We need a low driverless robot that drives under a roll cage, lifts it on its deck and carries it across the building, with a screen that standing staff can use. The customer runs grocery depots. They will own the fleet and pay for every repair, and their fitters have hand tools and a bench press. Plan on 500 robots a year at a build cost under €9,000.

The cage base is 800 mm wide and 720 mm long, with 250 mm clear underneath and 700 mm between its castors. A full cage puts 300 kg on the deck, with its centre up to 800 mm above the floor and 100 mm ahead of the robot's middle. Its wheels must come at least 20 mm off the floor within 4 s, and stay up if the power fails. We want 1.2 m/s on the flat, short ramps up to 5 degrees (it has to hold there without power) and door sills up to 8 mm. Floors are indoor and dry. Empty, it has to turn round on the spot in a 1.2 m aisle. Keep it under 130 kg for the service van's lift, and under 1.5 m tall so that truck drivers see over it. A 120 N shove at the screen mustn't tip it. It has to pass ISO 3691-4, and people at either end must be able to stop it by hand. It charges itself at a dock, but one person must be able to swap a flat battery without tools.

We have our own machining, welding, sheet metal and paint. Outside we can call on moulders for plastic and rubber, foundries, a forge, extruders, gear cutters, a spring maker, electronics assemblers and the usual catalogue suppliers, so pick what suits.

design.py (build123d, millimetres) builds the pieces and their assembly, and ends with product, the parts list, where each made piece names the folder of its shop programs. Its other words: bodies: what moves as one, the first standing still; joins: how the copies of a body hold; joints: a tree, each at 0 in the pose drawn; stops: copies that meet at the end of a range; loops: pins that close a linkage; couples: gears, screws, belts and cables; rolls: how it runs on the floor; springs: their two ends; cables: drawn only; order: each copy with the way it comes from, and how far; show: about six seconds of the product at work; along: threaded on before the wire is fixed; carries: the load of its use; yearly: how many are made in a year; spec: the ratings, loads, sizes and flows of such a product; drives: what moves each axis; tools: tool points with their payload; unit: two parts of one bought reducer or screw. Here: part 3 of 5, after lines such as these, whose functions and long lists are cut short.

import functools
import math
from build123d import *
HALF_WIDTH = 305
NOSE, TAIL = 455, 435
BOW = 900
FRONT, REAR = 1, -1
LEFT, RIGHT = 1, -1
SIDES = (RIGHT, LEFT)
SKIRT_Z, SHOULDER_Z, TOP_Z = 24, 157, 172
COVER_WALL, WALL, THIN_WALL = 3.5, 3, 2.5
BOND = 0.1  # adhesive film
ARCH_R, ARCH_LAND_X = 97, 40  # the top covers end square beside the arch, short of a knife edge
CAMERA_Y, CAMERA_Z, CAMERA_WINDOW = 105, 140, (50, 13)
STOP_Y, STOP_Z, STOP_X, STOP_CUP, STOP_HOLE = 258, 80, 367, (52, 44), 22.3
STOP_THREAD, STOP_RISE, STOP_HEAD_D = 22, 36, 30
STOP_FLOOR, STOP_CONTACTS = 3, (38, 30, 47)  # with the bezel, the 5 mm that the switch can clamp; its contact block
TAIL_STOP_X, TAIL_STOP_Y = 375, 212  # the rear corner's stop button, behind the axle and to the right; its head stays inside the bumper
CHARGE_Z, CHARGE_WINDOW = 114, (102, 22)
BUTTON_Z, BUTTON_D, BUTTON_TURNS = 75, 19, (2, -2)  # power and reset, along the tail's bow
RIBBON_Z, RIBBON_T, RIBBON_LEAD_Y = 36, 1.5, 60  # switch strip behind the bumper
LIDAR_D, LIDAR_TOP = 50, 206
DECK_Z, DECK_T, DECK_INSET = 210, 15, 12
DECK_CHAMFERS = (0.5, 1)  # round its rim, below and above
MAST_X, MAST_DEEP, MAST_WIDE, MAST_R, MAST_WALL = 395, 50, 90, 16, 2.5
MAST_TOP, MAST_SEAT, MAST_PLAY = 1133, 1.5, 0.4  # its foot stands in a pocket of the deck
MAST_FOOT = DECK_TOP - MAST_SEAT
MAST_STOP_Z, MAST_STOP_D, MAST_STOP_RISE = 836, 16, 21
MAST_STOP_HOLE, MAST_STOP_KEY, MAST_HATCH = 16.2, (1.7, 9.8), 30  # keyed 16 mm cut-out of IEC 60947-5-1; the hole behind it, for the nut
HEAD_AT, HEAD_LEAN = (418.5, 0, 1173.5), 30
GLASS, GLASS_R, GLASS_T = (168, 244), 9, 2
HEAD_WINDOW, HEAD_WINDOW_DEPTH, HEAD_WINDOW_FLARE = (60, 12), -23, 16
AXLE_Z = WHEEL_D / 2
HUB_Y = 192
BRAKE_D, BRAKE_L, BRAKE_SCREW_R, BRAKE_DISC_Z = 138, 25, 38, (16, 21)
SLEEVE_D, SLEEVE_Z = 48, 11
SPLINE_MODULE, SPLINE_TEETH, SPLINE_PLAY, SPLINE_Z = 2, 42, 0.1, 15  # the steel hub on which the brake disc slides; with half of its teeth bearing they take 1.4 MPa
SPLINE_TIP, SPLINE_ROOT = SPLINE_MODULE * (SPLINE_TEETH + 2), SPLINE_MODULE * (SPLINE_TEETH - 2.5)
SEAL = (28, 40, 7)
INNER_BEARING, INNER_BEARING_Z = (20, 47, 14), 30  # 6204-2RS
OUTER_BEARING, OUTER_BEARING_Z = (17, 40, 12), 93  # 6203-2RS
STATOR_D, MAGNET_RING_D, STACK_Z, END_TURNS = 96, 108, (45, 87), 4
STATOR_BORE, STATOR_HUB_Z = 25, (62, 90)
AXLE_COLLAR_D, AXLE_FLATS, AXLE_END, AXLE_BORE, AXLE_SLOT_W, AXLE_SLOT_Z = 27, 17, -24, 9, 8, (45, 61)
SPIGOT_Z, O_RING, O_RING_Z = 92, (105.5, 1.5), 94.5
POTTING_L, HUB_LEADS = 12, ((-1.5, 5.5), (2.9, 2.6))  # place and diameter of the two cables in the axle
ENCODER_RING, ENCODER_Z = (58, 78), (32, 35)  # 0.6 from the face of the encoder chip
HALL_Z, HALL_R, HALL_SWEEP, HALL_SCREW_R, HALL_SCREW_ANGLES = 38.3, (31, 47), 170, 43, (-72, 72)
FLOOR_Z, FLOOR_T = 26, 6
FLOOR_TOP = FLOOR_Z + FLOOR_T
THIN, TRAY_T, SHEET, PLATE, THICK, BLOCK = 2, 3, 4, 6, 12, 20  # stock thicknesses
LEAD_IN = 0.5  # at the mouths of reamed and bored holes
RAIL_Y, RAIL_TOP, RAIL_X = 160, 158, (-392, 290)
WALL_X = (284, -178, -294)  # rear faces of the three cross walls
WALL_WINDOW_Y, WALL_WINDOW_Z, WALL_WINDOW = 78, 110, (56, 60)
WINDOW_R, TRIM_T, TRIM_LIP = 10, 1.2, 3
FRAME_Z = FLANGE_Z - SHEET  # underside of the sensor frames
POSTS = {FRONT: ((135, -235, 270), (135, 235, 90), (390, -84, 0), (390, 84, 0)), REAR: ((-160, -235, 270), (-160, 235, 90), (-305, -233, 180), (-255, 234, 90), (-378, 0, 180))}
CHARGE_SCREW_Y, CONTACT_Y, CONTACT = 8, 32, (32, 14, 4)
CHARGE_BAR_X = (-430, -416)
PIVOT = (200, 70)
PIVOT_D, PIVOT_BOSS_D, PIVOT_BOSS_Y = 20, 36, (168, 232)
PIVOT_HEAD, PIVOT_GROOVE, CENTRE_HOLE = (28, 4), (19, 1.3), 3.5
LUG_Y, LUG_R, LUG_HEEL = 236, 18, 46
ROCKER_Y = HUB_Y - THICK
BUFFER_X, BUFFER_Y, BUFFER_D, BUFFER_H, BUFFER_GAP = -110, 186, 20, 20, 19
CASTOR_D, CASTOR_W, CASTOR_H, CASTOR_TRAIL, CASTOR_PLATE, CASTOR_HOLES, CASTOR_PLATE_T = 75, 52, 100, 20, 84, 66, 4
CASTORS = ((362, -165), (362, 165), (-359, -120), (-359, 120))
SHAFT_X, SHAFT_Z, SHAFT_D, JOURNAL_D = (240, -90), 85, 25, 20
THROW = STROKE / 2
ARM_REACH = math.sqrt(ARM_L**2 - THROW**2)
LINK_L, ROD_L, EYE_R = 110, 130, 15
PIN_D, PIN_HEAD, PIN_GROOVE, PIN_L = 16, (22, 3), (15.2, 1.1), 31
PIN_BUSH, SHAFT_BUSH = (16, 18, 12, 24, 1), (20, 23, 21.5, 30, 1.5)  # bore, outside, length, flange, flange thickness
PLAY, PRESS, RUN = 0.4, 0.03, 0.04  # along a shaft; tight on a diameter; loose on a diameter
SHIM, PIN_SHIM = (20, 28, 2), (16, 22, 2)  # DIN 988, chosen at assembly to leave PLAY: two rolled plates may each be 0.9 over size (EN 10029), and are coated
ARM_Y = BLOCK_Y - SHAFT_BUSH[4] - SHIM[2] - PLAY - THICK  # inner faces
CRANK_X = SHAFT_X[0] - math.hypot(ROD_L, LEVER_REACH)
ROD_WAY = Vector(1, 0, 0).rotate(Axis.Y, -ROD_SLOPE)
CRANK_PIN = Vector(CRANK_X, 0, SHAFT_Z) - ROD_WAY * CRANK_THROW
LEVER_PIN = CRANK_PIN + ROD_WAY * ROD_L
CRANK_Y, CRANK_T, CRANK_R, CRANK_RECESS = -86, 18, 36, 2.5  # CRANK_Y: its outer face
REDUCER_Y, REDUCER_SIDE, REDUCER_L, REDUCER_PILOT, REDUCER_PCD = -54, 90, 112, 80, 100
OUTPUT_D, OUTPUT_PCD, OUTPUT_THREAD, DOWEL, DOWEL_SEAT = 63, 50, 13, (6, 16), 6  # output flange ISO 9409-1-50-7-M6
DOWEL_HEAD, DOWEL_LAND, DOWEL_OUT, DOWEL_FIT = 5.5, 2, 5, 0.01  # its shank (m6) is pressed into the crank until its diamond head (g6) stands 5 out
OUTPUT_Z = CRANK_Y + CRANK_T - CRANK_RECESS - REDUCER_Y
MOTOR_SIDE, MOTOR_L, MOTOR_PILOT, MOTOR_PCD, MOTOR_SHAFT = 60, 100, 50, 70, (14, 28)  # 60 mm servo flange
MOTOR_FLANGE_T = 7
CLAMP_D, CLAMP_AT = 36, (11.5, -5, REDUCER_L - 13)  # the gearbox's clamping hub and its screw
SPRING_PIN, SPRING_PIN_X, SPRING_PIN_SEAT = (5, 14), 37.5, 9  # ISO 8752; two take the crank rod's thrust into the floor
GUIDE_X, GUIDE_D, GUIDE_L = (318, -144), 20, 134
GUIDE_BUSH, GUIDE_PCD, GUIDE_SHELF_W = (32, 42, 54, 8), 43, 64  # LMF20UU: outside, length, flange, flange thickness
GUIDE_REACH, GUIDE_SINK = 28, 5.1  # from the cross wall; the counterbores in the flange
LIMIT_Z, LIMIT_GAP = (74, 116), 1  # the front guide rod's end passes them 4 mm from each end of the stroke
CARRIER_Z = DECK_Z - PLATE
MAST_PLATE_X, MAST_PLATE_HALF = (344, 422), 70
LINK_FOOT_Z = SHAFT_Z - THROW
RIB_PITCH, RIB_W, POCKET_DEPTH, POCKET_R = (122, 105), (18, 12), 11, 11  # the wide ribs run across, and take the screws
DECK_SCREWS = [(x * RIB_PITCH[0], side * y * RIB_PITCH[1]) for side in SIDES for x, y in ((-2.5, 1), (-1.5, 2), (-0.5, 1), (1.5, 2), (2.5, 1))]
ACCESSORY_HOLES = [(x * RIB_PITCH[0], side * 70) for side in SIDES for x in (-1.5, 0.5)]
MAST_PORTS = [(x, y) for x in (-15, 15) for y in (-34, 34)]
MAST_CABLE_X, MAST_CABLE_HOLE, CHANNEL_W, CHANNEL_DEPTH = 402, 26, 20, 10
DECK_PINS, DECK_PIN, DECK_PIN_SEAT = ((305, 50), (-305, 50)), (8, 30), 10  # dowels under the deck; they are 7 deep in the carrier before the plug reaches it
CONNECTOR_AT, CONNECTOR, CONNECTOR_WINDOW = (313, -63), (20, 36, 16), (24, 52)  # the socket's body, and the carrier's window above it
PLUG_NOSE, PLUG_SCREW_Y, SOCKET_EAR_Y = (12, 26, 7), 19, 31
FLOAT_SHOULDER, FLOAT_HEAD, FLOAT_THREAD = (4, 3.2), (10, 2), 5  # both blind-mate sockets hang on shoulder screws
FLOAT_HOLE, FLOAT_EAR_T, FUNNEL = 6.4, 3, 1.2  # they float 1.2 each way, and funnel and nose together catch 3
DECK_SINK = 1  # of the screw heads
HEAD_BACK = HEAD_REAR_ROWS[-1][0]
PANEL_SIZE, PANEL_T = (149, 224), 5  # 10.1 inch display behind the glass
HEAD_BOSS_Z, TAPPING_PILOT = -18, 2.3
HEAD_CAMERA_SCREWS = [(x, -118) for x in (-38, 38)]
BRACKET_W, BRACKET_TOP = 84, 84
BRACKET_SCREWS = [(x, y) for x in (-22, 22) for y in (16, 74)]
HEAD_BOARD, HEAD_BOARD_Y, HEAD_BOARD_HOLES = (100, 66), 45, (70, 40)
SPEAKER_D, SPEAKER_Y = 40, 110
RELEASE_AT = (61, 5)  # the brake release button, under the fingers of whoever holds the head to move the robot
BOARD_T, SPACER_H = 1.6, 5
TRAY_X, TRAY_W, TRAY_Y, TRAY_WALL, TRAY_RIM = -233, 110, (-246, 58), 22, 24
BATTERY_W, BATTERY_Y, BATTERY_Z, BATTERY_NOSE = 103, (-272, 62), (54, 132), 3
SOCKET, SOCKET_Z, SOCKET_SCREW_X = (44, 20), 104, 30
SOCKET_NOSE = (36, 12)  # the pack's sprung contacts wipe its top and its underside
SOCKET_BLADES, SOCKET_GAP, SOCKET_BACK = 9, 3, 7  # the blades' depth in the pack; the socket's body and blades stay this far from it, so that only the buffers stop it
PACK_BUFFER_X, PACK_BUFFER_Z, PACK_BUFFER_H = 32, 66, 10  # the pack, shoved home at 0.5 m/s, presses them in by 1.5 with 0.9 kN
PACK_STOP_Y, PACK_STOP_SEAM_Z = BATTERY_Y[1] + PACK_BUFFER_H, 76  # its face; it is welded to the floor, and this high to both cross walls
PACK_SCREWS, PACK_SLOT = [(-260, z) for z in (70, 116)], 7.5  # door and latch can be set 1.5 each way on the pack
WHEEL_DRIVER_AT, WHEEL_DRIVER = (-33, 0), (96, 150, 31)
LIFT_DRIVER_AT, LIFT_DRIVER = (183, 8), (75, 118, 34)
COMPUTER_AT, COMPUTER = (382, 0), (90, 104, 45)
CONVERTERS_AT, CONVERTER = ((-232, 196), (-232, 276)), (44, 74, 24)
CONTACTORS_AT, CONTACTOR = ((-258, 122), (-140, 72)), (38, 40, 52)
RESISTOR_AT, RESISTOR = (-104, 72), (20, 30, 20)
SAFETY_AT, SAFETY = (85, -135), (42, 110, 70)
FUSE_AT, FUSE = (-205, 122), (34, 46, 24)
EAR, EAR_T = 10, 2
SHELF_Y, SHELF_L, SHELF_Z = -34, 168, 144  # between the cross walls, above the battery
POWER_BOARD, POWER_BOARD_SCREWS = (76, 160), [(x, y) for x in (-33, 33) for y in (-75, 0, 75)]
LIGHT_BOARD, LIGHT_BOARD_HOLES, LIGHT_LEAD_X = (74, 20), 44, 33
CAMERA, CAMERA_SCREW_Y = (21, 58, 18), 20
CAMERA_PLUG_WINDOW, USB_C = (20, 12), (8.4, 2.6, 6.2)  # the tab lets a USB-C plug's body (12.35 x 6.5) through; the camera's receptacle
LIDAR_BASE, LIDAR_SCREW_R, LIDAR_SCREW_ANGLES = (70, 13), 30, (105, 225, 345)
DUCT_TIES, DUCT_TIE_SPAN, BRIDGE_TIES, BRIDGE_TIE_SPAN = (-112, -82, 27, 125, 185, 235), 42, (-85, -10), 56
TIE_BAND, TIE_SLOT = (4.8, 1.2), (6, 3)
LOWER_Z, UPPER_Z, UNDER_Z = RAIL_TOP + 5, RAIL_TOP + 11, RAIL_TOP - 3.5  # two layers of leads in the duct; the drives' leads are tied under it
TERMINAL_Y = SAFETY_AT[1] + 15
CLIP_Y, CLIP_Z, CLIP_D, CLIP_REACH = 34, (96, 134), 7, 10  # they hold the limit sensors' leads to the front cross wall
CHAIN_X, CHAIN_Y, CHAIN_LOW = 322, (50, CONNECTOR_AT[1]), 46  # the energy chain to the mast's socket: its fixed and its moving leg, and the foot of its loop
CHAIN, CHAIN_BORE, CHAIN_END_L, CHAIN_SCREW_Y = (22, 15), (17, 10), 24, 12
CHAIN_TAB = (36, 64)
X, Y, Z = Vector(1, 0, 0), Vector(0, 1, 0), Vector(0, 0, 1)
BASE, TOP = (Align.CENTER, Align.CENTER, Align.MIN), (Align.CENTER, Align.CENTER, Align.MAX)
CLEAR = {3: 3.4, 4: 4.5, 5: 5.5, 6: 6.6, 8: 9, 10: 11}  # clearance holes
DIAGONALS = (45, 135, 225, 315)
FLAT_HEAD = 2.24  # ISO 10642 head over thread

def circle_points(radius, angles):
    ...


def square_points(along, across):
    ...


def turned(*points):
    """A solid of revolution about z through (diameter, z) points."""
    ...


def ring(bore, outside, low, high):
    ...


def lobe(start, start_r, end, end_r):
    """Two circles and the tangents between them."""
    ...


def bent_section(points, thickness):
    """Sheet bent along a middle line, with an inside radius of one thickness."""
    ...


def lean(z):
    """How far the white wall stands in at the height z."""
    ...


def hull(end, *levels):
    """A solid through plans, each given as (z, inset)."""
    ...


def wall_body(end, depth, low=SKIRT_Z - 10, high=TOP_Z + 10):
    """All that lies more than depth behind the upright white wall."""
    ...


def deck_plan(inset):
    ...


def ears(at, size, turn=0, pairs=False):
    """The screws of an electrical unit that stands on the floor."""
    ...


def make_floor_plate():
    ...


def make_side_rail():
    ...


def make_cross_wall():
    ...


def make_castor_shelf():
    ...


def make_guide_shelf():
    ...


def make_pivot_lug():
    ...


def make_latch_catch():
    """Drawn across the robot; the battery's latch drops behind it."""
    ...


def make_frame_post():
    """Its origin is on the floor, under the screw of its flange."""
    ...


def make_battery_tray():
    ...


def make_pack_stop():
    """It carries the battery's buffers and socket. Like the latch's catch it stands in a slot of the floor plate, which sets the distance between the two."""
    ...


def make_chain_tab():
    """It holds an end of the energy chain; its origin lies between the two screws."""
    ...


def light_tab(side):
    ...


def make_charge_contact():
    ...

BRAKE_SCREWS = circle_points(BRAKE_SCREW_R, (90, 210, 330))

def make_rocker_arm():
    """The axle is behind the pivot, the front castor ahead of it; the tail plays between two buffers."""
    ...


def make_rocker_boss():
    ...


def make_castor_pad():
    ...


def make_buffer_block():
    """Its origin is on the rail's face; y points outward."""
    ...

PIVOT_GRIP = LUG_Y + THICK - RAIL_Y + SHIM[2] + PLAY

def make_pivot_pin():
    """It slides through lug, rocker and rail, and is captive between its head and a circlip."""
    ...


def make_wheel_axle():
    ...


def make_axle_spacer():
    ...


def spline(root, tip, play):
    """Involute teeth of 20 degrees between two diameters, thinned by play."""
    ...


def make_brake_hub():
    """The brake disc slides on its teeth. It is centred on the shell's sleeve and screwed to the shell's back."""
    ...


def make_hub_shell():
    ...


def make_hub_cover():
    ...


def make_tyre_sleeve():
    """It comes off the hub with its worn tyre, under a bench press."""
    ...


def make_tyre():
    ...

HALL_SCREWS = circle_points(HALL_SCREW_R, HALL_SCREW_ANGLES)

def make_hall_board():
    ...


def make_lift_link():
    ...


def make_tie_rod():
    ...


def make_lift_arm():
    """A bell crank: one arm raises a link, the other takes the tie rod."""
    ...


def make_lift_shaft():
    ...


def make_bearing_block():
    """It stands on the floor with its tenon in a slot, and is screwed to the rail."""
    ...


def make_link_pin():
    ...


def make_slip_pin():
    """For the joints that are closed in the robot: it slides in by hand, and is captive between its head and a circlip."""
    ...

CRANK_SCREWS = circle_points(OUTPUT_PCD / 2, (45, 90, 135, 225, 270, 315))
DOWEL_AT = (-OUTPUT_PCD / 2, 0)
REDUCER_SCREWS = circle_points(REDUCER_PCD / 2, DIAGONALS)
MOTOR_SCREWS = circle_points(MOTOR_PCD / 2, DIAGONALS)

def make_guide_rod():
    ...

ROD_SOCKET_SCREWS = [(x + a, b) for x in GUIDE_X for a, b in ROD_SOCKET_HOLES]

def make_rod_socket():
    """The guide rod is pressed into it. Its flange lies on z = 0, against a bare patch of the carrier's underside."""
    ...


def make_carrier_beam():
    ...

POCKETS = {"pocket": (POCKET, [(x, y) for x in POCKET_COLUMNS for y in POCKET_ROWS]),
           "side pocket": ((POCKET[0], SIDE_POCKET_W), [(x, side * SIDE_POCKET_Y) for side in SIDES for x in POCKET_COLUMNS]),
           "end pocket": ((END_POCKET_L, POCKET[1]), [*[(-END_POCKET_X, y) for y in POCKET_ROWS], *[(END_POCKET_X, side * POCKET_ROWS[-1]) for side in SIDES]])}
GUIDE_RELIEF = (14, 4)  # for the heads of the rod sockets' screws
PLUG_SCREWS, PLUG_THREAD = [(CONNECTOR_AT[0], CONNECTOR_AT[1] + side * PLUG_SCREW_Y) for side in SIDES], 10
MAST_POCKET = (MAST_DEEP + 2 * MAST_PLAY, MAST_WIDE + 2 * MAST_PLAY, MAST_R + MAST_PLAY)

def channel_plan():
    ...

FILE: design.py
def make_deck():
    with BuildPart() as deck:
        extrude(deck_plan(0), amount=DECK_T)
        chamfer(deck.edges().group_by(Axis.Z)[0], DECK_CHAMFERS[0])
        chamfer(deck.edges().group_by(Axis.Z)[-1], DECK_CHAMFERS[1])
        with BuildSketch():  # pockets between the ribs
            for size, places in POCKETS.values():
                with Locations(*places):
                    RectangleRounded(*size, POCKET_R)
        extrude(amount=POCKET_DEPTH, mode=Mode.SUBTRACT)
        extrude(channel_plan(), amount=CHANNEL_DEPTH, dir=Z, mode=Mode.SUBTRACT)
        with BuildSketch(Plane.XY.offset(DECK_T)):
            with Locations((MAST_X, 0)):
                RectangleRounded(*MAST_POCKET)
        extrude(amount=-MAST_SEAT, mode=Mode.SUBTRACT)
        with Locations(*DECK_PINS):
            d = DECK_PIN[0]
            add(turned((0, 0), (d + 2 * LEAD_IN, 0), (d, LEAD_IN), (d, DECK_PIN_SEAT), (0, DECK_PIN_SEAT + 0.3 * d)), mode=Mode.SUBTRACT)
        with Locations(*PLUG_SCREWS):
            Cylinder(3 / 2, PLUG_THREAD, align=BASE, mode=Mode.SUBTRACT)
        with Locations(*ROD_SOCKET_SCREWS):
            Cylinder(GUIDE_RELIEF[0] / 2, GUIDE_RELIEF[1], align=BASE, mode=Mode.SUBTRACT)
        with Locations(*[(x, y, DECK_T) for x, y in DECK_SCREWS]):
            CounterSinkHole(CLEAR[6] / 2, 6 * FLAT_HEAD / 2 + DECK_SINK, counter_sink_angle=90)
        with Locations(*[(x, y, DECK_T) for x, y in ACCESSORY_HOLES]):
            Hole(6 / 2)
        with Locations(*[(MAST_X + x, y, DECK_T) for x, y in MAST_PORTS]):
            Hole(CLEAR[6] / 2)
        with Locations((MAST_CABLE_X, 0, DECK_T)):
            Hole(MAST_CABLE_HOLE / 2)
    return deck.part


def make_mast_plate():
    """It backs the deck under the mast, and closes the cables' channel."""
    with BuildPart() as plate:
        with BuildSketch():
            with Locations((sum(MAST_PLATE_X) / 2, 0)):
                RectangleRounded(MAST_PLATE_X[1] - MAST_PLATE_X[0], 2 * MAST_PLATE_HALF, 10)
            with Locations(*[(MAST_X + x, y) for x, y in MAST_PORTS]):
                Circle(CLEAR[6] / 2, mode=Mode.SUBTRACT)
        extrude(amount=PLATE)
    return plate.part


def mast_section():
    """The extrusion, with four screw ports at the tap's core size."""
    with BuildSketch() as room:
        RectangleRounded(MAST_DEEP - 2 * MAST_WALL, MAST_WIDE - 2 * MAST_WALL, MAST_R - MAST_WALL)
        with Locations(*MAST_PORTS):
            Circle(5.5, mode=Mode.SUBTRACT)
        for x, y in MAST_PORTS:
            with Locations(Location((x, y), math.degrees(math.atan2(math.copysign(1, y), math.copysign(1, x))))):
                Rectangle(12, 11, align=(Align.MIN, Align.CENTER), mode=Mode.SUBTRACT)
    with BuildSketch() as section:
        RectangleRounded(MAST_DEEP, MAST_WIDE, MAST_R)
        add(room.sketch, mode=Mode.SUBTRACT)
        with Locations(*MAST_PORTS):
            Circle(5 / 2, mode=Mode.SUBTRACT)
    return section.face()


MAST_L, MAST_THREAD = MAST_TOP - MAST_FOOT, 20

def make_mast():
    with BuildPart() as mast:
        extrude(mast_section(), amount=MAST_L)
        with Locations(*[(x, y, z) for x, y in MAST_PORTS for z in (0, MAST_L - MAST_THREAD)]):
            Cylinder(6 / 2, MAST_THREAD, align=BASE, mode=Mode.SUBTRACT)
        with BuildSketch(Plane.YZ):
            with Locations((0, MAST_STOP_Z - MAST_FOOT)):
                Circle(MAST_STOP_HOLE / 2)
                Rectangle(MAST_STOP_KEY[1], MAST_STOP_KEY[0], align=(Align.MIN, Align.CENTER))
        extrude(amount=MAST_DEEP, mode=Mode.SUBTRACT)
        with BuildSketch(Plane.YZ):
            with Locations((0, MAST_STOP_Z - MAST_FOOT)):
                Circle(MAST_HATCH / 2)
        extrude(amount=-MAST_DEEP, mode=Mode.SUBTRACT)
    return mast.part


HEAD = Plane(HEAD_AT, (0, 1, 0), Vector(1, 0, 0).rotate(Axis.Y, -HEAD_LEAN)).location
BRACKET_FACE = HEAD_BACK + THIN_WALL + SHEET  # the side toward the screen


def in_head(x, y, z):
    return (HEAD * Pos(x, y, z)).position


def make_head_bracket():
    """It lies on the mast's top and on the back of the rear shell."""
    top, foot = in_head(0, BRACKET_TOP, BRACKET_FACE - SHEET / 2), MAST_TOP + SHEET / 2
    knee = top.X + (top.Z - foot) * math.tan(math.radians(HEAD_LEAN))
    with BuildPart() as bracket:
        with BuildSketch(Plane.XZ):
            add(bent_section([(MAST_X + MAST_DEEP / 2 - 2, foot), (knee, foot), (top.X, top.Z)], SHEET))
        extrude(amount=BRACKET_W / 2, both=True)
        with Locations(*[(MAST_X + x, y, foot) for x, y in MAST_PORTS]):
            Hole(CLEAR[6] / 2, SHEET)
        with Locations((MAST_X + 2, 0, foot)):
            Hole(MAST_CABLE_HOLE / 2, SHEET)
        with Locations(*[HEAD * Pos(x, y, BRACKET_FACE - SHEET / 2) for x, y in BRACKET_SCREWS]):
            Hole(4 / 2, SHEET)
        with Locations(*[HEAD * Pos(x, HEAD_BOARD_Y + y, BRACKET_FACE - SHEET / 2) for x, y in square_points(*HEAD_BOARD_HOLES)]):
            Hole(3 / 2, SHEET)
    return bracket.part


# ---------------------------------------------------------------- circuit boards
def bare_board(size, holes):
    with BuildPart() as board:
        with BuildSketch():
            RectangleRounded(*size, 2)
            with Locations(*holes):
                Circle(3.2 / 2, mode=Mode.SUBTRACT)
        extrude(amount=BOARD_T)
    return board.part


LIGHT_BOARD_SCREWS = [(side * LIGHT_BOARD_HOLES / 2, 0) for side in SIDES]


def make_power_board():
    return bare_board(POWER_BOARD, POWER_BOARD_SCREWS)


def make_light_board():
    return bare_board(LIGHT_BOARD, LIGHT_BOARD_SCREWS)


# ---------------------------------------------------------------- standard parts
def with_socket(screw, across, top, depth):
    with BuildPart() as solid:
        add(screw)
        with BuildSketch(Plane.XY.offset(top)):
            RegularPolygon(across / 2, 6, major_radius=False)
        extrude(amount=-depth, mode=Mode.SUBTRACT)
    return solid.part


def shank(d, length):
    return [(0, -length), (d * 0.8, -length), (d, d * 0.1 - length)]


def cap_screw(d, length):
    head, key = {4: (7, 3), 5: (8.5, 4), 6: (10, 5), 8: (13, 6)}[d]
    return with_socket(turned(*shank(d, length), (d, 0), (head, 0), (head, 0.9 * d), (head - 0.2 * d, d), (0, d)), key, d, 0.55 * d)


def button_screw(d, length):
    head, key = {3: (5.7, 2), 4: (7.6, 2.5), 5: (9.5, 3), 6: (10.5, 4), 8: (14, 5)}[d]
    return with_socket(turned(*shank(d, length), (d, 0), (head, 0), (head, 0.08 * d), (0.85 * head, 0.3 * d), (0.5 * head, 0.55 * d), (0, 0.55 * d)), key, 0.55 * d, 0.35 * d)


def flat_screw(d, length):
    head = FLAT_HEAD * d
    return with_socket(turned(*shank(d, length), (d, (d - head) / 2), (head, 0), (0, 0)), {3: 2, 4: 2.5, 6: 4}[d], 0, 0.44 * d)


def make_shoulder_screw():
    """Its shoulder seats on z = 0."""
    (d, long), (head, high) = FLOAT_SHOULDER, FLOAT_HEAD
    return with_socket(turned(*shank(3, FLOAT_THREAD), (3, 0), (d, 0), (d, long), (head, long), (head, long + high), (0, long + high)), 2, long + high, 1.6)


def tapping_screw(length):
    with BuildPart() as screw:
        add(turned((0, -length), (0.6, -length), (2.9, 2.3 - length), (2.9, 0), (5.5, 0), (5.5, 1.4), (3.6, 2.4), (0, 2.4)))
        with Locations((0, 0, 2.4)):
            for turn in (0, 90):
                Box(2.8, 0.7, 2.6, rotation=(0, 0, turn), mode=Mode.SUBTRACT)
    return screw.part


def hex_nut(d, across, height):
    with BuildPart() as nut:
        with BuildSketch():
            RegularPolygon(across / 2, 6, major_radius=False)
            Circle(d / 2, mode=Mode.SUBTRACT)
        extrude(amount=height)
    return nut.part


def circlip(groove, outside, thickness):
    with BuildPart() as clip:
        with BuildSketch():
            with Locations((0, 0.5)):
                Circle(outside / 2)
            Circle(groove / 2, mode=Mode.SUBTRACT)
            Rectangle(2, outside, align=(Align.CENTER, Align.MAX), mode=Mode.SUBTRACT)
        extrude(amount=thickness)
    return clip.part


def flanged_bush(bore, outside, length, flange, lip):
    """Its flange lies on z = 0, its body goes down."""
    return turned((bore, lip - length), (outside - 0.4, lip - length), (outside, lip - length + 0.6), (outside, 0), (flange, 0), (flange, lip), (bore + 0.8, lip), (bore, lip - 0.4))


def bearing_rings(bore, outside, width):
    between = bore + 0.32 * (outside - bore)
    return ring(bore, between, 0, width), turned((between + 0.2, 0.3), (outside - 7, 0.3), (outside - 7, 0), (outside, 0), (outside, width), (outside - 7, width), (outside - 7, width - 0.3), (between + 0.2, width - 0.3))


def make_shaft_seal():
    lip, outside, width = SEAL
    return turned((lip, 0), (outside, 0), (outside, width), (outside - 3, width), (outside - 3, 2), (lip + 3, 2), (lip + 3, width - 2), (lip, width - 2))


def make_o_ring():
    with BuildPart() as seal:
        Torus(sum(O_RING) / 2, O_RING[1] / 2)
    return seal.part


def make_guide_bush():
    outside, length, flange, lip = GUIDE_BUSH
    with BuildPart() as bush:
        add(turned((GUIDE_D + 0.04, lip - length), (outside - 1.2, lip - length), (outside, lip - length + 0.6), (outside, 0), (flange, 0), (flange, lip), (GUIDE_D + 0.04, lip)))
        with Locations((0, 0, lip)), PolarLocations(GUIDE_PCD / 2, 4, 45):
            CounterBoreHole(CLEAR[5] / 2, 4.5, GUIDE_SINK, lip)
    return bush.part


def make_spring_pin():
    """As it sits in its hole; the slot lies in the line of the load."""
    d, length = SPRING_PIN
    with BuildPart() as pin:
        add(turned((d - 2, 0), (d - 1, 0), (d, 1), (d, length - 1), (d - 1, length), (d - 2, length)))
        Box(d, 0.6, length, align=(Align.MIN, Align.CENTER, Align.MIN), mode=Mode.SUBTRACT)
    return pin.part


def make_window_trim():
    """A rubber U round the edge of a cross wall's window."""
    with BuildPart() as trim:
        for grow, low, height in ((0, 0, PLATE), (TRIM_LIP, -TRIM_T, TRIM_T), (TRIM_LIP, PLATE, TRIM_T)):
            with BuildSketch(Plane.XY.offset(low)):
                RectangleRounded(WALL_WINDOW[0] + 2 * grow, WALL_WINDOW[1] + 2 * grow, WINDOW_R + grow)
                RectangleRounded(WALL_WINDOW[0] - 2 * TRIM_T, WALL_WINDOW[1] - 2 * TRIM_T, WINDOW_R - TRIM_T, mode=Mode.SUBTRACT)
            extrude(amount=height)
    return trim.part


def make_grommet():
    """Its flange lies on z = 0, its sleeve goes down."""
    bore = MAST_CABLE_HOLE - 2
    return turned((bore, -PLATE), (MAST_CABLE_HOLE + 0.04, -PLATE), (MAST_CABLE_HOLE + 0.04, 0), (MAST_CABLE_HOLE + 4, 0), (MAST_CABLE_HOLE + 4, 1.5), (bore + 2, 1.5), (bore, 0.5))


def make_axle_potting():
    with BuildPart() as plug:
        with BuildSketch():
            Circle((AXLE_BORE - RUN) / 2)
            for x, d in HUB_LEADS:
                with Locations((x, 0)):
                    Circle(d / 2, mode=Mode.SUBTRACT)
        extrude(amount=POTTING_L)
    return plug.part


def stop_buffer(height):
    return turned((0, -FLOOR_T), (6, -FLOOR_T), (6, 0), (BUFFER_D, 0), (BUFFER_D, height - 1.5), (BUFFER_D - 3, height), (0, height))


def dowel(d, length):
    return turned((0, 0), (0.9 * d, 0), (d, d / 6), (d, length - d / 6), (0.9 * d, length), (0, length))


def make_diamond_pin():
    """Its two lands face along the flange's hole circle, so that it clocks the crank and leaves the centring to the pilot."""
    (d, length), neck = DOWEL, DOWEL[1] - DOWEL_HEAD
    with BuildPart() as pin:
        add(turned((0, 0), (d - 0.6, 0), (d + DOWEL_FIT, 1), (d + DOWEL_FIT, neck), (d - DOWEL_FIT, neck), (d - DOWEL_FIT, length - 1), (d - 1, length), (0, length)))
        with BuildSketch(Plane.XY.offset(neck)):
            Circle(d)
            tip = math.sqrt(d**2 - DOWEL_LAND**2) / 2 + DOWEL_LAND / 2 / math.tan(math.radians(30))
            Polygon((0, -tip), (tip * math.tan(math.radians(30)), 0), (0, tip), (-tip * math.tan(math.radians(30)), 0), align=None, mode=Mode.SUBTRACT)
        extrude(amount=DOWEL_HEAD, mode=Mode.SUBTRACT)
    return pin.part


def cable_tie(span, low, high):
    """Drawn tight through two slots of the duct, round the leads between the heights low and high; its band runs in the plane YZ."""
    wide, thick = TIE_BAND
    with BuildPart() as tie:
        with BuildSketch(Plane.YZ):
            with Locations((0, (low + high) / 2)):
                RectangleRounded(span, high - low + 2 * thick, 2 + thick)
                RectangleRounded(span - 2 * thick, high - low, 2, mode=Mode.SUBTRACT)
        extrude(amount=wide / 2, both=True)
        with Locations((0, span / 2 - 8, high)):
            Box(wide + 3, 7, 5, align=BASE)
    return tie.part


def make_cable_clip():
    """Its foot lies on y = 0, and the leads run along z."""
    with BuildPart() as clip:
        with BuildSketch():
            Rectangle(CLIP_REACH + 5, EAR_T, align=(Align.MAX, Align.MIN))
            with Locations((0, CLIP_D / 2 + 1)):
                Circle(CLIP_D / 2 + 1)
                Circle(CLIP_D / 2, mode=Mode.SUBTRACT)
        extrude(amount=5, both=True)
        with Locations(Location((-CLIP_REACH, EAR_T, 0), (-90, 0, 0))):
            Hole(CLEAR[4] / 2, EAR_T)
    return clip.part


def make_hole_plug():
    """Its head lies on z = 0; six barbed fingers go down."""
    d = MAST_HATCH
    with BuildPart() as plug:
        add(turned((0, 0), (d - 2.8, 0), (d - 2.8, -10), (d - 1.1, -10), (d + 1, -3.8), (d - 0.1, -MAST_WALL), (d - 0.1, 0), (d + 5, 0), (d + 5, 1.2), (d, 1.5), (0, 1.5)))
        with Locations((0, 0, -0.8)), PolarLocations(d / 2, 6):
            Box(6, 2.6, 10, align=TOP, mode=Mode.SUBTRACT)
    return plug.part


# ---------------------------------------------------------------- bought units
def make_chain_end():
    """The end link of the energy chain, which grips the leads. Its ears lie on z = 0, and the chain runs along y."""
    wide, thick = CHAIN
    with BuildPart() as end:
        with BuildSketch():
            RectangleRounded(CHAIN_TAB[0] - 2, CHAIN_END_L / 2, 3)
            with GridLocations(2 * CHAIN_SCREW_Y, 0, 2, 1):
                Circle(CLEAR[4] / 2, mode=Mode.SUBTRACT)
        extrude(amount=EAR_T)
        with Locations((0, 0, wide / 2)):
            Box(thick, CHAIN_END_L, wide)
            Box(CHAIN_BORE[1], CHAIN_END_L, CHAIN_BORE[0], mode=Mode.SUBTRACT)
    return end.part


def make_castor_plate():
    with BuildPart() as plate:
        with BuildSketch():
            RectangleRounded(CASTOR_PLATE, CASTOR_PLATE, (CASTOR_PLATE - CASTOR_HOLES) / 2)
            with GridLocations(CASTOR_HOLES, CASTOR_HOLES, 2, 2):
                Circle(CLEAR[8] / 2, mode=Mode.SUBTRACT)
        extrude(amount=-CASTOR_PLATE_T)
        add(turned((0, -3), (60, -3), (60, -10), (16, -10), (16, -16.2), (24, -16.2), (24, -18.5), (0, -18.5)))  # ball race and king pin
    return plate.part


CASTOR_AXLE = Vector(-CASTOR_TRAIL, 0, CASTOR_D / 2 - CASTOR_H)


def make_castor_fork():
    with BuildPart() as fork:
        with BuildSketch(Plane.XZ):
            add(lobe((-3, -34), 20, (CASTOR_AXLE.X, CASTOR_AXLE.Z), 13))
        extrude(amount=6, both=True)
        add(turned((0, -10.05), (62, -10.05), (62, -20), (48, -23), (0, -23)))
        add(turned((0, -10), (16.1, -10), (16.1, -16.1), (24.4, -16.1), (24.4, -19), (0, -19)), mode=Mode.SUBTRACT)
        with Locations(Location(CASTOR_AXLE, (90, 0, 0))):
            Cylinder(6, CASTOR_W - 8)
    return fork.part


def make_castor_wheel():
    """One of the twin wheels, along z from the fork's middle."""
    with BuildPart() as wheel:
        add(turned((12.05, 6.1), (22, 6.1), (22, 7), (CASTOR_D, 7), (CASTOR_D, CASTOR_W / 2), (56, CASTOR_W / 2), (54, CASTOR_W / 2 - 2), (0, CASTOR_W / 2 - 2), (0, CASTOR_W / 2 - 3.9), (12.05, CASTOR_W / 2 - 3.9)))
        fillet([e for e in wheel.edges().filter_by(GeomType.CIRCLE) if e.radius > CASTOR_D / 2 - 1], 3)
    return wheel.part


def make_wheel_stator():
    """Laminated stack with 27 wound teeth on a pressed steel carrier; three Hall latches lie in its slots and read the rotor's own magnets."""
    (low, high), (hub, hub_end) = STACK_Z, STATOR_HUB_Z
    with BuildPart() as stator:
        add(turned((STATOR_BORE, hub), (36, hub), (36, hub + 8), (58, hub + 8), (58, low + 5), (67, low), (STATOR_D, low), (STATOR_D, high), (58, high), (58, hub + 14), (36, hub + 14), (36, hub_end), (STATOR_BORE, hub_end)))
        with Locations((0, 0, low)), PolarLocations(STATOR_D / 2, 27):
            Box(5, 2, high - low, align=BASE, mode=Mode.SUBTRACT)
        add(turned((72, low - END_TURNS), (88, low - END_TURNS), (90, low), (90, high), (88, high + END_TURNS), (72, high + END_TURNS), (68, high), (68, low)))
        with Locations(*[(x, y, HALL_Z) for x, y in HALL_SCREWS]):
            Cylinder(3, low - HALL_Z, align=BASE)
            Cylinder(3 / 2, 7, align=BASE, mode=Mode.SUBTRACT)
    return stator.part


def make_wheel_rotor():
    """Steel ring with 30 magnets."""
    with BuildPart() as rotor:
        add(ring(STATOR_D + 1.2, MAGNET_RING_D - 0.06, *STACK_Z))
        with Locations((0, 0, STACK_Z[0])), PolarLocations(STATOR_D / 2, 30):
            Box(6, 0.8, STACK_Z[1] - STACK_Z[0], align=BASE, mode=Mode.SUBTRACT)
    return rotor.part


def make_encoder_ring():
    (bore, outside), (low, high) = ENCODER_RING, ENCODER_Z
    return turned((bore + 2 * LEAD_IN, low), (outside, low), (outside, high), (bore, high), (bore, low + LEAD_IN))


def make_brake_body():
    bore, room, (low, high) = SLEEVE_D + 4, SPLINE_TIP + 4, BRAKE_DISC_Z
    with BuildPart() as body:
        add(turned((bore, 0), (BRAKE_D, 0), (BRAKE_D, BRAKE_L), (room, BRAKE_L), (room, high + 0.15), (BRAKE_D - 8, high + 0.15), (BRAKE_D - 8, low - 0.15), (room, low - 0.15), (room, SPLINE_Z - 1), (bore, SPLINE_Z - 1)))
        with Locations(*[(x, side * y) for x, y in BRAKE_SCREWS for side in SIDES]):
            Cylinder(5 / 2, 11, align=BASE, mode=Mode.SUBTRACT)
    return body.part


def make_brake_disc():
    with BuildPart() as disc:
        add(ring(0, BRAKE_D - 10, *BRAKE_DISC_Z))
        with BuildSketch():
            add(spline(SPLINE_ROOT + 1, SPLINE_TIP + 1, 0))
        extrude(amount=BRAKE_L, mode=Mode.SUBTRACT)
    return disc.part


def make_reducer_housing():
    """Along z from its output face."""
    with BuildPart() as housing:
        for low, high, side in ((0, 18, REDUCER_SIDE), (REDUCER_L - 16, REDUCER_L, MOTOR_SIDE + 10)):
            with BuildSketch(Plane.XY.offset(low)):
                RectangleRounded(side, side, 8)
            extrude(amount=high - low)
        add(turned((0, -5), (REDUCER_PILOT - 1, -5), (REDUCER_PILOT, -4.5), (REDUCER_PILOT, 0), (REDUCER_SIDE - 2, 0), (REDUCER_SIDE - 2, REDUCER_L - 26), (MOTOR_SIDE + 6, REDUCER_L - 16), (0, REDUCER_L - 16)))
        add(turned((0, -6), (OUTPUT_D + 0.05, -6), (OUTPUT_D + 0.05, 20), (72.05, 20), (72.05, 50), (26.05, 50), (26.05, REDUCER_L - 24), (CLAMP_D + 4, REDUCER_L - 24), (CLAMP_D + 4, REDUCER_L - 4), (MOTOR_PILOT + 0.04, REDUCER_L - 4), (MOTOR_PILOT + 0.04, REDUCER_L), (0, REDUCER_L)), mode=Mode.SUBTRACT)
        with Locations(*REDUCER_SCREWS):
            Cylinder(6 / 2, 15, align=BASE, mode=Mode.SUBTRACT)
        with Locations(*[(x, y, REDUCER_L) for x, y in MOTOR_SCREWS]):
            Hole(5 / 2, 12)
        with Locations(Location(CLAMP_AT, (90, 0, 0))):
            Cylinder(8 / 2, MOTOR_SIDE, align=BASE, mode=Mode.SUBTRACT)
    return housing.part


OUTPUT_HOLES = CRANK_SCREWS + [(OUTPUT_PCD / 2, 0)]


def make_reducer_output():
    """The planet carrier, which runs in the gearbox's taper roller bearings and ends in the flange."""
    d = OUTPUT_D - 0.02
    with BuildPart() as carrier:
        add(turned((0, OUTPUT_Z), (d - 1, OUTPUT_Z), (d, OUTPUT_Z + 0.5), (d, 20.1), (72, 20.1), (72, 49.9), (0, 49.9)))
        with Locations(*[(x, y, OUTPUT_Z) for x, y in OUTPUT_HOLES]):
            Cylinder(6 / 2, OUTPUT_THREAD, align=BASE, mode=Mode.SUBTRACT)
        with Locations((*DOWEL_AT, OUTPUT_Z)):
            Cylinder(DOWEL[0] / 2, DOWEL_SEAT, align=BASE, mode=Mode.SUBTRACT)
    return carrier.part


def make_reducer_input():
    """The sun shaft, with a slit hub that a screw draws onto the motor's shaft."""
    (bore, length), end, hub = MOTOR_SHAFT, REDUCER_L - 6, REDUCER_L - 20
    with BuildPart() as shaft:
        add(turned((0, 50.1), (26, 50.1), (26, hub), (CLAMP_D, hub), (CLAMP_D, end), (bore, end), (bore, REDUCER_L - length - 1), (0, REDUCER_L - length - 1)))
        with Locations((0, 0, end)):
            Box(CLAMP_D, 1, length - 6, align=(Align.MIN, Align.CENTER, Align.MAX), mode=Mode.SUBTRACT)
        with Locations(Location(CLAMP_AT, (90, 0, 0))):
            Cylinder(7.5 / 2, CLAMP_D, align=BASE, mode=Mode.SUBTRACT)
            Cylinder(CLEAR[4] / 2, -CLAMP_AT[1], align=TOP, mode=Mode.SUBTRACT)
            Cylinder(4 / 2, CLAMP_D, align=TOP, mode=Mode.SUBTRACT)
    return shaft.part


def make_lift_motor():
    """Along z from its flange: windings, brake, encoder cap and two sockets."""
    with BuildPart() as case:
        with BuildSketch():
            RectangleRounded(MOTOR_SIDE, MOTOR_SIDE, 5)
        extrude(amount=MOTOR_L)
        with Locations(*[(x, y, MOTOR_FLANGE_T) for x, y in circle_points(MOTOR_PCD / 2 + 4, DIAGONALS)]):
            Box(16, 16, MOTOR_L, align=BASE, mode=Mode.SUBTRACT)
        add(ring(0, MOTOR_PILOT, -3, 0))
        add(turned((0, -4), (MOTOR_SHAFT[0] + 0.05, -4), (MOTOR_SHAFT[0] + 0.05, 10), (30.6, 10), (30.6, 50), (MOTOR_SHAFT[0] + 0.05, 50), (MOTOR_SHAFT[0] + 0.05, 80), (0, 80)), mode=Mode.SUBTRACT)
        with Locations(*MOTOR_SCREWS):
            Hole(CLEAR[5] / 2, 8)
        with Locations((MOTOR_SIDE / 2, 0, 22), (MOTOR_SIDE / 2, 0, 44)):
            Box(20, 18, 14)
    return case.part


def make_lift_rotor():
    d, length = MOTOR_SHAFT
    return turned((0, -length), (d, -length), (d, 10.1), (30, 10.1), (30, 49.9), (d, 49.9), (d, 79), (0, 79))


def floor_unit(size, pairs=False, fins=0, sockets=()):
    """A cased electrical unit with two screw ears; sockets are (x, y, length along x, length along y) on its top."""
    along, across, high = size
    with BuildPart() as unit:
        Box(along, across, high - 6, align=BASE)
        fillet(unit.edges().filter_by(Axis.Z), 3)
        with BuildSketch():
            RectangleRounded(along - 6, across + 2 * EAR, 3)
            with Locations(*ears((0, 0), size, pairs=pairs)):
                Circle(CLEAR[4] / 2, mode=Mode.SUBTRACT)
        extrude(amount=EAR_T)
        if fins:
            with Locations((0, 0, high - 6)), GridLocations(5, 0, fins, 1):
                Box(1.5, across - 44, 6, align=BASE)
        for x, y, length, width in sockets:
            with Locations((x, y, high - 6)):
                Box(length, width, 6, align=BASE)
    return unit.part


def make_wheel_driver():
    return floor_unit(WHEEL_DRIVER, True, 15, [(x, side * 64, 42, 12) for x in (-22, 22) for side in SIDES])


def make_lift_driver():
    return floor_unit(LIFT_DRIVER, True, 11, [(x, side * 48, 32, 12) for x in (-17, 17) for side in SIDES])


def make_computer():
    return floor_unit(COMPUTER, True, 15, [(x, side * 41, 18, 14) for x in (-28, 0, 28) for side in SIDES])


def make_converter():
    return floor_unit(CONVERTER, False, 7, [(0, side * 28, 20, 10) for side in SIDES])


def make_contactor():
    return floor_unit(CONTACTOR, sockets=[(0, side * 11, 12, 12) for side in SIDES] + [(13, 0, 8, 8)])


def make_precharge_resistor():
    return floor_unit(RESISTOR, sockets=[(0, side * 9, 6, 6) for side in SIDES])


def make_safety_controller():
    return floor_unit(SAFETY, sockets=[(TERMINAL_Y - SAFETY_AT[1], 0, 10, SAFETY[1] - 6)])


def make_main_fuse():
    return floor_unit(FUSE, sockets=[(0, -14, 26, 12)] + [(side * 8, 14, 12, 12) for side in SIDES])


def make_battery():
    with BuildPart() as pack:
        with BuildSketch(Plane.XZ.offset(-BATTERY_Y[1])):
            with Locations((0, sum(BATTERY_Z) / 2)):
                RectangleRounded(BATTERY_W, BATTERY_Z[1] - BATTERY_Z[0], 4)
        extrude(amount=BATTERY_Y[1] - BATTERY_Y[0])
        chamfer(pack.faces().sort_by(Axis.Y)[-1].edges(), BATTERY_NOSE)
        with BuildSketch(Plane.XZ.offset(-BATTERY_Y[1])):
            with Locations((0, SOCKET_Z)):
                Rectangle(SOCKET_NOSE[0] + 1, SOCKET_NOSE[1])
        extrude(amount=SOCKET_BLADES + SOCKET_GAP, mode=Mode.SUBTRACT)
        chamfer(pack.faces().sort_by(Axis.Y)[-1].inner_wires()[0].edges(), FUNNEL)
        with Locations(*[Location((side * BATTERY_W / 2, y, z), (0, side * 90, 0)) for side in SIDES for y, z in PACK_SCREWS]):
            Hole(4 / 2, 8)
    return pack.part


def make_battery_socket():
    """Along z from the back of the pack stop; the blades point to -z."""
    nose = PLATE + PACK_BUFFER_H
    with BuildPart() as socket:
        with BuildSketch():
            RectangleRounded(2 * SOCKET_SCREW_X + 14, SOCKET[1] + 8, 3)
            with GridLocations(2 * SOCKET_SCREW_X, 0, 2, 1):
                Circle(FLOAT_HOLE / 2, mode=Mode.SUBTRACT)
        extrude(amount=FLOAT_EAR_T)
        with BuildSketch(Plane.XY.offset(SOCKET_BACK)):
            RectangleRounded(*SOCKET, 2)
        extrude(amount=SOCKET_GAP - nose - SOCKET_BACK)
        Box(*SOCKET_NOSE, nose + SOCKET_BLADES, align=TOP)
        chamfer(socket.faces().sort_by(Axis.Z)[0].edges(), 1.5)
    return socket.part


def make_mast_socket():
    """It floats under the carrier, with z = 0 on the carrier's underside; its leads leave downward."""
    with BuildPart() as socket:
        with BuildSketch():
            RectangleRounded(CONNECTOR[0], 2 * SOCKET_EAR_Y + 10, 3)
        extrude(amount=-FLOAT_EAR_T)
        Box(*CONNECTOR, align=TOP)
        Box(PLUG_NOSE[0] + 0.6, PLUG_NOSE[1] + 0.6, PLUG_NOSE[2] + 1, align=TOP, mode=Mode.SUBTRACT)
        chamfer(socket.faces().sort_by(Axis.Z)[-1].inner_wires()[0].edges(), FUNNEL)
        with GridLocations(0, 2 * SOCKET_EAR_Y, 1, 2):
            Hole(FLOAT_HOLE / 2)
    return socket.part


def make_mast_plug():
    """With z = 0 on the deck's underside: its back lies in the cables' channel, its nose reaches through the carrier."""
    with BuildPart() as plug:
        with BuildSketch():
            RectangleRounded(CONNECTOR[0], 2 * PLUG_SCREW_Y + 9, 3)
            with GridLocations(0, 2 * PLUG_SCREW_Y, 1, 2):
                Circle(CLEAR[3] / 2, mode=Mode.SUBTRACT)
        extrude(amount=-EAR_T)
        Cylinder(CHANNEL_W / 2 - 0.4, CHANNEL_DEPTH - 1, align=BASE)
        Box(*PLUG_NOSE[:2], PLATE + PLUG_NOSE[2], align=TOP)
        chamfer(plug.faces().sort_by(Axis.Z)[0].edges(), 1.5)
    return plug.part


def make_lidar():
    """Its origin is on the top of its base."""
    top = LIDAR_TOP - FRAME_Z
    with BuildPart() as lidar:
        add(turned((0, -LIDAR_BASE[1]), (LIDAR_BASE[0], -LIDAR_BASE[1]), (LIDAR_BASE[0], 0), (LIDAR_D, 0), (LIDAR_D, 12), (LIDAR_D - 1, top), (0, top)))
        fillet(lidar.edges().group_by(Axis.Z)[-1], 2.5)
        with PolarLocations(LIDAR_SCREW_R, 3, -LIDAR_SCREW_ANGLES[0]):
            Hole(3 / 2, 8)
    return lidar.part


def make_base_camera():
    """Along z from its back."""
    deep, wide, high = CAMERA
    with BuildPart() as camera:
        Box(wide, high, deep, align=BASE)
        with BuildSketch(Plane.XY.offset(deep)):
            RectangleRounded(CAMERA_WINDOW[0] - 1, CAMERA_WINDOW[1] - 1, 3)
        extrude(amount=6)
        with Locations((0, 0, deep + 6)), GridLocations(17, 0, 3, 1):
            Hole(3.5, 0.6)
        with GridLocations(2 * CAMERA_SCREW_Y, 0, 2, 1):
            Cylinder(3 / 2, 8, align=BASE, mode=Mode.SUBTRACT)
        with BuildSketch():
            SlotOverall(*USB_C[:2])
        extrude(amount=USB_C[2], mode=Mode.SUBTRACT)
    return camera.part


def make_head_camera():
    """In the head's coordinates; it looks down through the window."""
    y = HEAD_CAMERA_SCREWS[0][1]
    with BuildPart() as camera:
        with Locations((0, y - 3, HEAD_WINDOW_DEPTH - 1)):
            Box(HEAD_WINDOW[0] + 4, 18, HEAD_WINDOW[1] + 3)
        with BuildSketch(Plane.XY.offset(HEAD_BOSS_Z)):
            with Locations((0, y)):
                SlotCenterToCenter(2 * HEAD_CAMERA_SCREWS[1][0], 9)
            with Locations(*HEAD_CAMERA_SCREWS):
                Circle(3.2 / 2, mode=Mode.SUBTRACT)
        extrude(amount=-EAR_T)
        with Locations(*[Location((x, y - 12, HEAD_WINDOW_DEPTH), (90, 0, 0)) for x in (-20, 0, 20)]):
            Hole(3.5, 0.6)
    return camera.part


def make_touch_screen():
    with BuildPart() as screen:
        with BuildSketch():
            RectangleRounded(*GLASS, GLASS_R)
        extrude(amount=-GLASS_T)
        Box(*PANEL_SIZE, GLASS_T + PANEL_T, align=TOP)
    return screen.part


def make_head_computer():
    with BuildPart() as module:
        add(bare_board(HEAD_BOARD, square_points(*HEAD_BOARD_HOLES)))
        with Locations((0, 0, BOARD_T)):
            Box(36, 30, 8, align=BASE)
            with Locations((-16, -28), (16, -28), (0, 28)):
                Box(22, 7, 6, align=BASE)
    return module.part


def make_speaker():
    return turned((SPEAKER_D - 5, 0), (SPEAKER_D, 0), (SPEAKER_D, 2), (22, 3.5), (18, 5.5), (0, 5.5), (0, 2), (14, 2))


def make_antenna():
    with BuildPart() as antenna:
        Box(12, 45, 1, align=BASE)
    return antenna.part


def stop_head(rise):
    with BuildPart() as head:
        add(turned((0, rise - 12), (STOP_HEAD_D - 3, rise - 12), (STOP_HEAD_D, rise - 10), (STOP_HEAD_D, rise), (18, rise), (17, rise - 0.8), (0, rise - 0.8)))
        fillet([e for e in head.edges().group_by(Axis.Z)[-1] if e.radius > 13], 2.5)
    return head.part


def stop_body(thread, collar, rise, deep):
    """Collar in front of the panel at z = 0; thread and stem behind it."""
    return turned((0, -deep), (thread - 2, -deep), (thread - 2, -14), (thread, -14), (thread, 0), (collar, 0), (collar, rise - 17), (16, rise - 17), (16, rise - 12), (0, rise - 12))


def make_mast_stop_switch():
    """A key on its barrel keeps it from turning."""
    with BuildPart() as switch:
        add(stop_body(MAST_STOP_D, 20, MAST_STOP_RISE, 28))
        Box(MAST_STOP_KEY[1] - 0.2, MAST_STOP_KEY[0] - 0.2, MAST_WALL - 0.5, align=(Align.MIN, Align.CENTER, Align.MAX))
    return switch.part


def make_stop_contacts():
    """The block that clips onto the stem of the 22 mm switch."""
    high, wide, deep = STOP_CONTACTS
    with BuildPart() as block:
        with Locations((0, 0, -14)):
            Box(high, wide, deep - 14, align=TOP)
            Hole((STOP_THREAD - 2) / 2, 6)
    return block.part


def make_push_button():
    return turned((0, -24), (BUTTON_D - 2, -24), (BUTTON_D - 2, -12), (BUTTON_D, -12), (BUTTON_D, 0), (BUTTON_D + 3, 0), (BUTTON_D + 2, 1.6), (14, 1.6), (14, 1.2), (0, 1.2))


LIMIT_REACH = PLATE + GUIDE_REACH - GUIDE_D / 2 - LIMIT_GAP


def make_limit_sensor():
    return turned((0, -18), (6, -18), (6, -10), (8, -10), (8, LIMIT_REACH), (0, LIMIT_REACH))


def switch_strip(end):
    with BuildPart() as strip:
        add(hull(end, *[(z, lean(z) - RIBBON_T) for z in (SKIRT_Z + 1, RIBBON_Z - 1)]))
        add(wall_body(end, -BOND), mode=Mode.SUBTRACT)
        Box(2 * ARCH_R, 4 * HALF_WIDTH, 4 * RIBBON_Z, mode=Mode.SUBTRACT)
    return strip.part


# ---------------------------------------------------------------- places
def at(point, way=Z, along=None):
    """A place whose z points the given way."""
    return Plane(origin=point, x_dir=along, z_dir=way).location


def upright(point, side, thickness, turn=0):
    """A plate that stands along the robot, from the point toward that side, turned in its own plane."""
    return Location(Vector(point) + Y * thickness * (side == LEFT), (90, 0, turn))


def under(x, y, z):
    """A screw that comes from the -z side."""
    return Location((x, y, z), (180, 0, 0))


HUBS = [at((0, side * HUB_Y, AXLE_Z), Y * side, X) for side in SIDES]
CASTOR_AT = [Pos(x, y, CASTOR_H) for x, y in CASTORS]
SHAFT_ENDS = [(x, side) for x in SHAFT_X for side in SIDES]

# Pins: where the head bears, and the way the shank goes
FOOT_PINS = [(Vector(x - ARM_REACH, side * (ARM_Y + THICK), LINK_FOOT_Z), Y * -side) for x, side in SHAFT_ENDS]
TIE_PINS = [(Vector(x - THROW, side * ARM_Y, SHAFT_Z + ARM_REACH), Y * side) for x, side in SHAFT_ENDS]
TOP_PINS = [(point + Z * LINK_L, way) for point, way in FOOT_PINS]
ROD_PINS = [(point + Y * (CRANK_Y + THICK), -Y) for point in (CRANK_PIN, LEVER_PIN)]
PINS = FOOT_PINS + TIE_PINS + TOP_PINS + ROD_PINS
PRESSED, SLIPPED = (1, 2, 3, 4, 5, 6, 7, 8, 13), (9, 10, 11, 12, 14)  # by their numbers in PINS
SLIP_PINS = [at(*pin, Z) for pin in TOP_PINS] + [at(*ROD_PINS[1], Vector(SHAFT_X[0], 0, SHAFT_Z) - LEVER_PIN)]  # x points to the keeper screw
PIVOT_PINS = [at((PIVOT[0], side * (LUG_Y + THICK), PIVOT[1]), Y * -side, -Z) for side in SIDES]
EYE = THICK + PLAY + PIN_BUSH[4]  # from a pin's head to the bar that turns on it
REDUCER = at((CRANK_X, REDUCER_Y, SHAFT_Z), Y, X)
REDUCER_OUTPUT = at(REDUCER.position, Y, -ROD_WAY)
MOTOR = REDUCER * Pos(0, 0, REDUCER_L)
CRANK = at((CRANK_X, CRANK_Y, SHAFT_Z), Y, -ROD_WAY)
LEVER_TURN = math.degrees(math.atan2(LEVER_PIN.Z - SHAFT_Z, LEVER_PIN.X - SHAFT_X[0]))
FRAME_TOP = FRAME_Z + SHEET
LIGHT_BOARDS = [light_tab(side) * at((2 * SHEET + SPACER_H, 0, CAMERA_Z), X, Y * side) for side in SIDES]
POWER_BOARD_AT = Pos(TRAY_X, SHELF_Y, SHELF_Z + TRAY_T + SPACER_H)
HEAD_BOARD_AT = HEAD * Pos(0, HEAD_BOARD_Y, BRACKET_FACE + SPACER_H)
BOARD_HOLES = [board * Pos(hole) for board, holes in [(HEAD_BOARD_AT, square_points(*HEAD_BOARD_HOLES)), *[(board, LIGHT_BOARD_SCREWS) for board in LIGHT_BOARDS], (POWER_BOARD_AT, POWER_BOARD_SCREWS)] for hole in holes]
SOCKET_AT = at((TRAY_X, PACK_STOP_Y + PLATE, SOCKET_Z), Y, X)
CHAIN_ENDS = [at((CHAIN_X - CHAIN[0] / 2, CHAIN_Y[0], RAIL_TOP - CHAIN_END_L / 2), X, -Y), at((CHAIN_X + CHAIN[0] / 2, CHAIN_Y[1], CARRIER_Z - CHAIN_TAB[1] + CHAIN_END_L / 2), -X, -Y)]
CLIPS = [at((WALL_X[0], CLIP_Y, z), Z, Y) for z in CLIP_Z]
RELEASE = HEAD * under(*RELEASE_AT, HEAD_BACK)
CONTACTS = [at((CHARGE_BAR_X[0], side * CONTACT_Y, CHARGE_Z), -X, Y) for side in SIDES]
CORNER_STOPS = [at((STOP_X, STOP_Y, STOP_Z), X, Z), at((-TAIL_STOP_X, -TAIL_STOP_Y, STOP_Z), -X, Z)]
MAST_STOP = at((MAST_X + MAST_DEEP / 2, 0, MAST_STOP_Z), X, Y)
BUTTONS = [Location((BOW - TAIL, 0, BUTTON_Z), (0, 0, turn)) * at((lean(BUTTON_Z - BUTTON_D / 2) - BOW, 0, 0), -X) for turn in BUTTON_TURNS]
CLIP_PLAY = 0.05
HEAD_INSIDE = HEAD_BACK + THIN_WALL

if __name__ == "__main__":
    rail, wall, post, lug, guide_shelf = make_side_rail(), make_cross_wall(), make_frame_post(), make_pivot_lug(), make_guide_shelf()
    rocker, boss, pad, buffer_block = make_rocker_arm(), make_rocker_boss(), make_castor_pad(), make_buffer_block()
    shim, pin_shim = (ring(bore + 0.1, outside, 0, thickness) for bore, outside, thickness in (SHIM, PIN_SHIM))
    pivot_pin, pivot_clip, buffer, shaft_bush = make_pivot_pin(), circlip(PIVOT_GROOVE[0], 23, 1.2), stop_buffer(BUFFER_H), flanged_bush(*SHAFT_BUSH)
    castor_plate, castor_fork, castor_wheel = make_castor_plate(), make_castor_fork(), make_castor_wheel()
    axle, spacer, shell, hub_cover, tyre_sleeve, tyre, hall_board = make_wheel_axle(), make_axle_spacer(), make_hub_shell(), make_hub_cover(), make_tyre_sleeve(), make_tyre(), make_hall_board()
    stator, rotor, brake, brake_disc, seal, o_ring = make_wheel_stator(), make_wheel_rotor(), make_brake_body(), make_brake_disc(), make_shaft_seal(), make_o_ring()
    large_bearing, small_bearing, encoder_ring = bearing_rings(*INNER_BEARING), bearing_rings(*OUTER_BEARING), make_encoder_ring()
    shaft, arm, block, link, tie_rod, beam = make_lift_shaft(), make_lift_arm(), make_bearing_block(), make_lift_link(), make_tie_rod(), make_carrier_beam()
    pin, pin_bush, pin_clip, guide_rod, guide_bush = make_link_pin(), flanged_bush(*PIN_BUSH), circlip(PIN_GROOVE[0], 18.7, 1), make_guide_rod(), make_guide_bush()
    converter, lidar, camera, light_board, contact, antenna = make_converter(), make_lidar(), make_base_camera(), make_light_board(), make_charge_contact(), make_antenna()
    limit_sensor, board_spacer, axle_nut, contact_nut = make_limit_sensor(), ring(3.2, 6, 0, SPACER_H), hex_nut(20, 30, 10), hex_nut(4, 7, 3.2)
    slip_pin, spring_pin, trim, potting = make_slip_pin(), make_spring_pin(), make_window_trim(), make_axle_potting()
    contactor, push_button, button_nut, thin_nut = make_contactor(), make_push_button(), hex_nut(BUTTON_D, 22, 2.5), hex_nut(8, 13, 4)
    brake_hub, rod_socket, pack_buffer, deck_pin, shoulder_screw = make_brake_hub(), make_rod_socket(), stop_buffer(PACK_BUFFER_H), dowel(*DECK_PIN), make_shoulder_screw()
    stop_switch, stop_button, stop_contacts, stop_nut = stop_body(STOP_THREAD, 29.5, STOP_RISE, 20), stop_head(STOP_RISE), make_stop_contacts(), hex_nut(STOP_THREAD, 27, 3)
    chain_tab, chain_end, cable_clip = make_chain_tab(), make_chain_end(), make_cable_clip()
    duct_tie, bridge_tie = cable_tie(DUCT_TIE_SPAN, UNDER_Z - 3, UPPER_Z + 3), cable_tie(BRIDGE_TIE_SPAN, RAIL_TOP, LOWER_Z + 2.5)
    cap, button, flat, tapping = (functools.cache(screw) for screw in (cap_screw, button_screw, flat_screw, tapping_screw))
    assembly = Compound(children=[
        Pos(0, 0, FLOOR_Z) * make_floor_plate(),  # Floor plate-1
        *[upright((0, side * RAIL_Y, 0), side, PLATE) * rail for side in SIDES],  # Side rail
        *[at((x, 0, 0), X, Y) * wall for x in WALL_X],  # Cross wall
        *[at((x, WALL_WINDOW_Y, WALL_WINDOW_Z), X, Y) * trim for x in WALL_X],  # Window trim
        Pos(0, 0, CASTOR_H) * make_castor_shelf(),  # Castor shelf-1
        *[Pos(x, 0, RAIL_TOP - THICK) * guide_shelf for x in GUIDE_X],  # Guide shelf
        *[upright((PIVOT[0], side * LUG_Y, PIVOT[1]), side, THICK) * lug for side in SIDES],  # Pivot lug
        *[Location((x, y, FLOOR_TOP), (0, 0, turn)) * post for x, y, turn in POSTS[FRONT] + POSTS[REAR]],  # Frame post
        Pos(TRAY_X, 0, 0) * make_battery_tray(),  # Battery tray-1
        upright((TRAY_X, PACK_STOP_Y, 0), LEFT, PLATE) * make_pack_stop(),  # Pack stop-1
        *[at((TRAY_X + side * PACK_BUFFER_X, PACK_STOP_Y, PACK_BUFFER_Z), -Y) * pack_buffer for side in SIDES],  # Pack buffer
        at((TRAY_X - BLOCK / 2, 0, 0), X, Y) * make_latch_catch(),  # Latch catch-1
        *[upright((0, side * ROCKER_Y, 0), side, THICK) * rocker for side in SIDES],  # Rocker arm
        *[at((PIVOT[0], side * PIVOT_BOSS_Y[0], PIVOT[1]), Y * side) * boss for side in SIDES],  # Rocker boss
        *[place * pad for place in CASTOR_AT[:2]],  # Castor pad
        *[at((PIVOT[0], side * y, PIVOT[1]), Y * side * way) * shaft_bush for side in SIDES for y, way in zip(PIVOT_BOSS_Y, (-1, 1))],  # Pivot bush
        *[place * pivot_pin for place in PIVOT_PINS],  # Pivot pin
        *[place * Pos(0, 0, PIVOT_GRIP + CLIP_PLAY) * pivot_clip for place in PIVOT_PINS],  # Pivot circlip
        *[place * Pos(0, 0, z) * shim for z in (THICK, PIVOT_GRIP - SHIM[2]) for place in PIVOT_PINS],  # Pivot shim
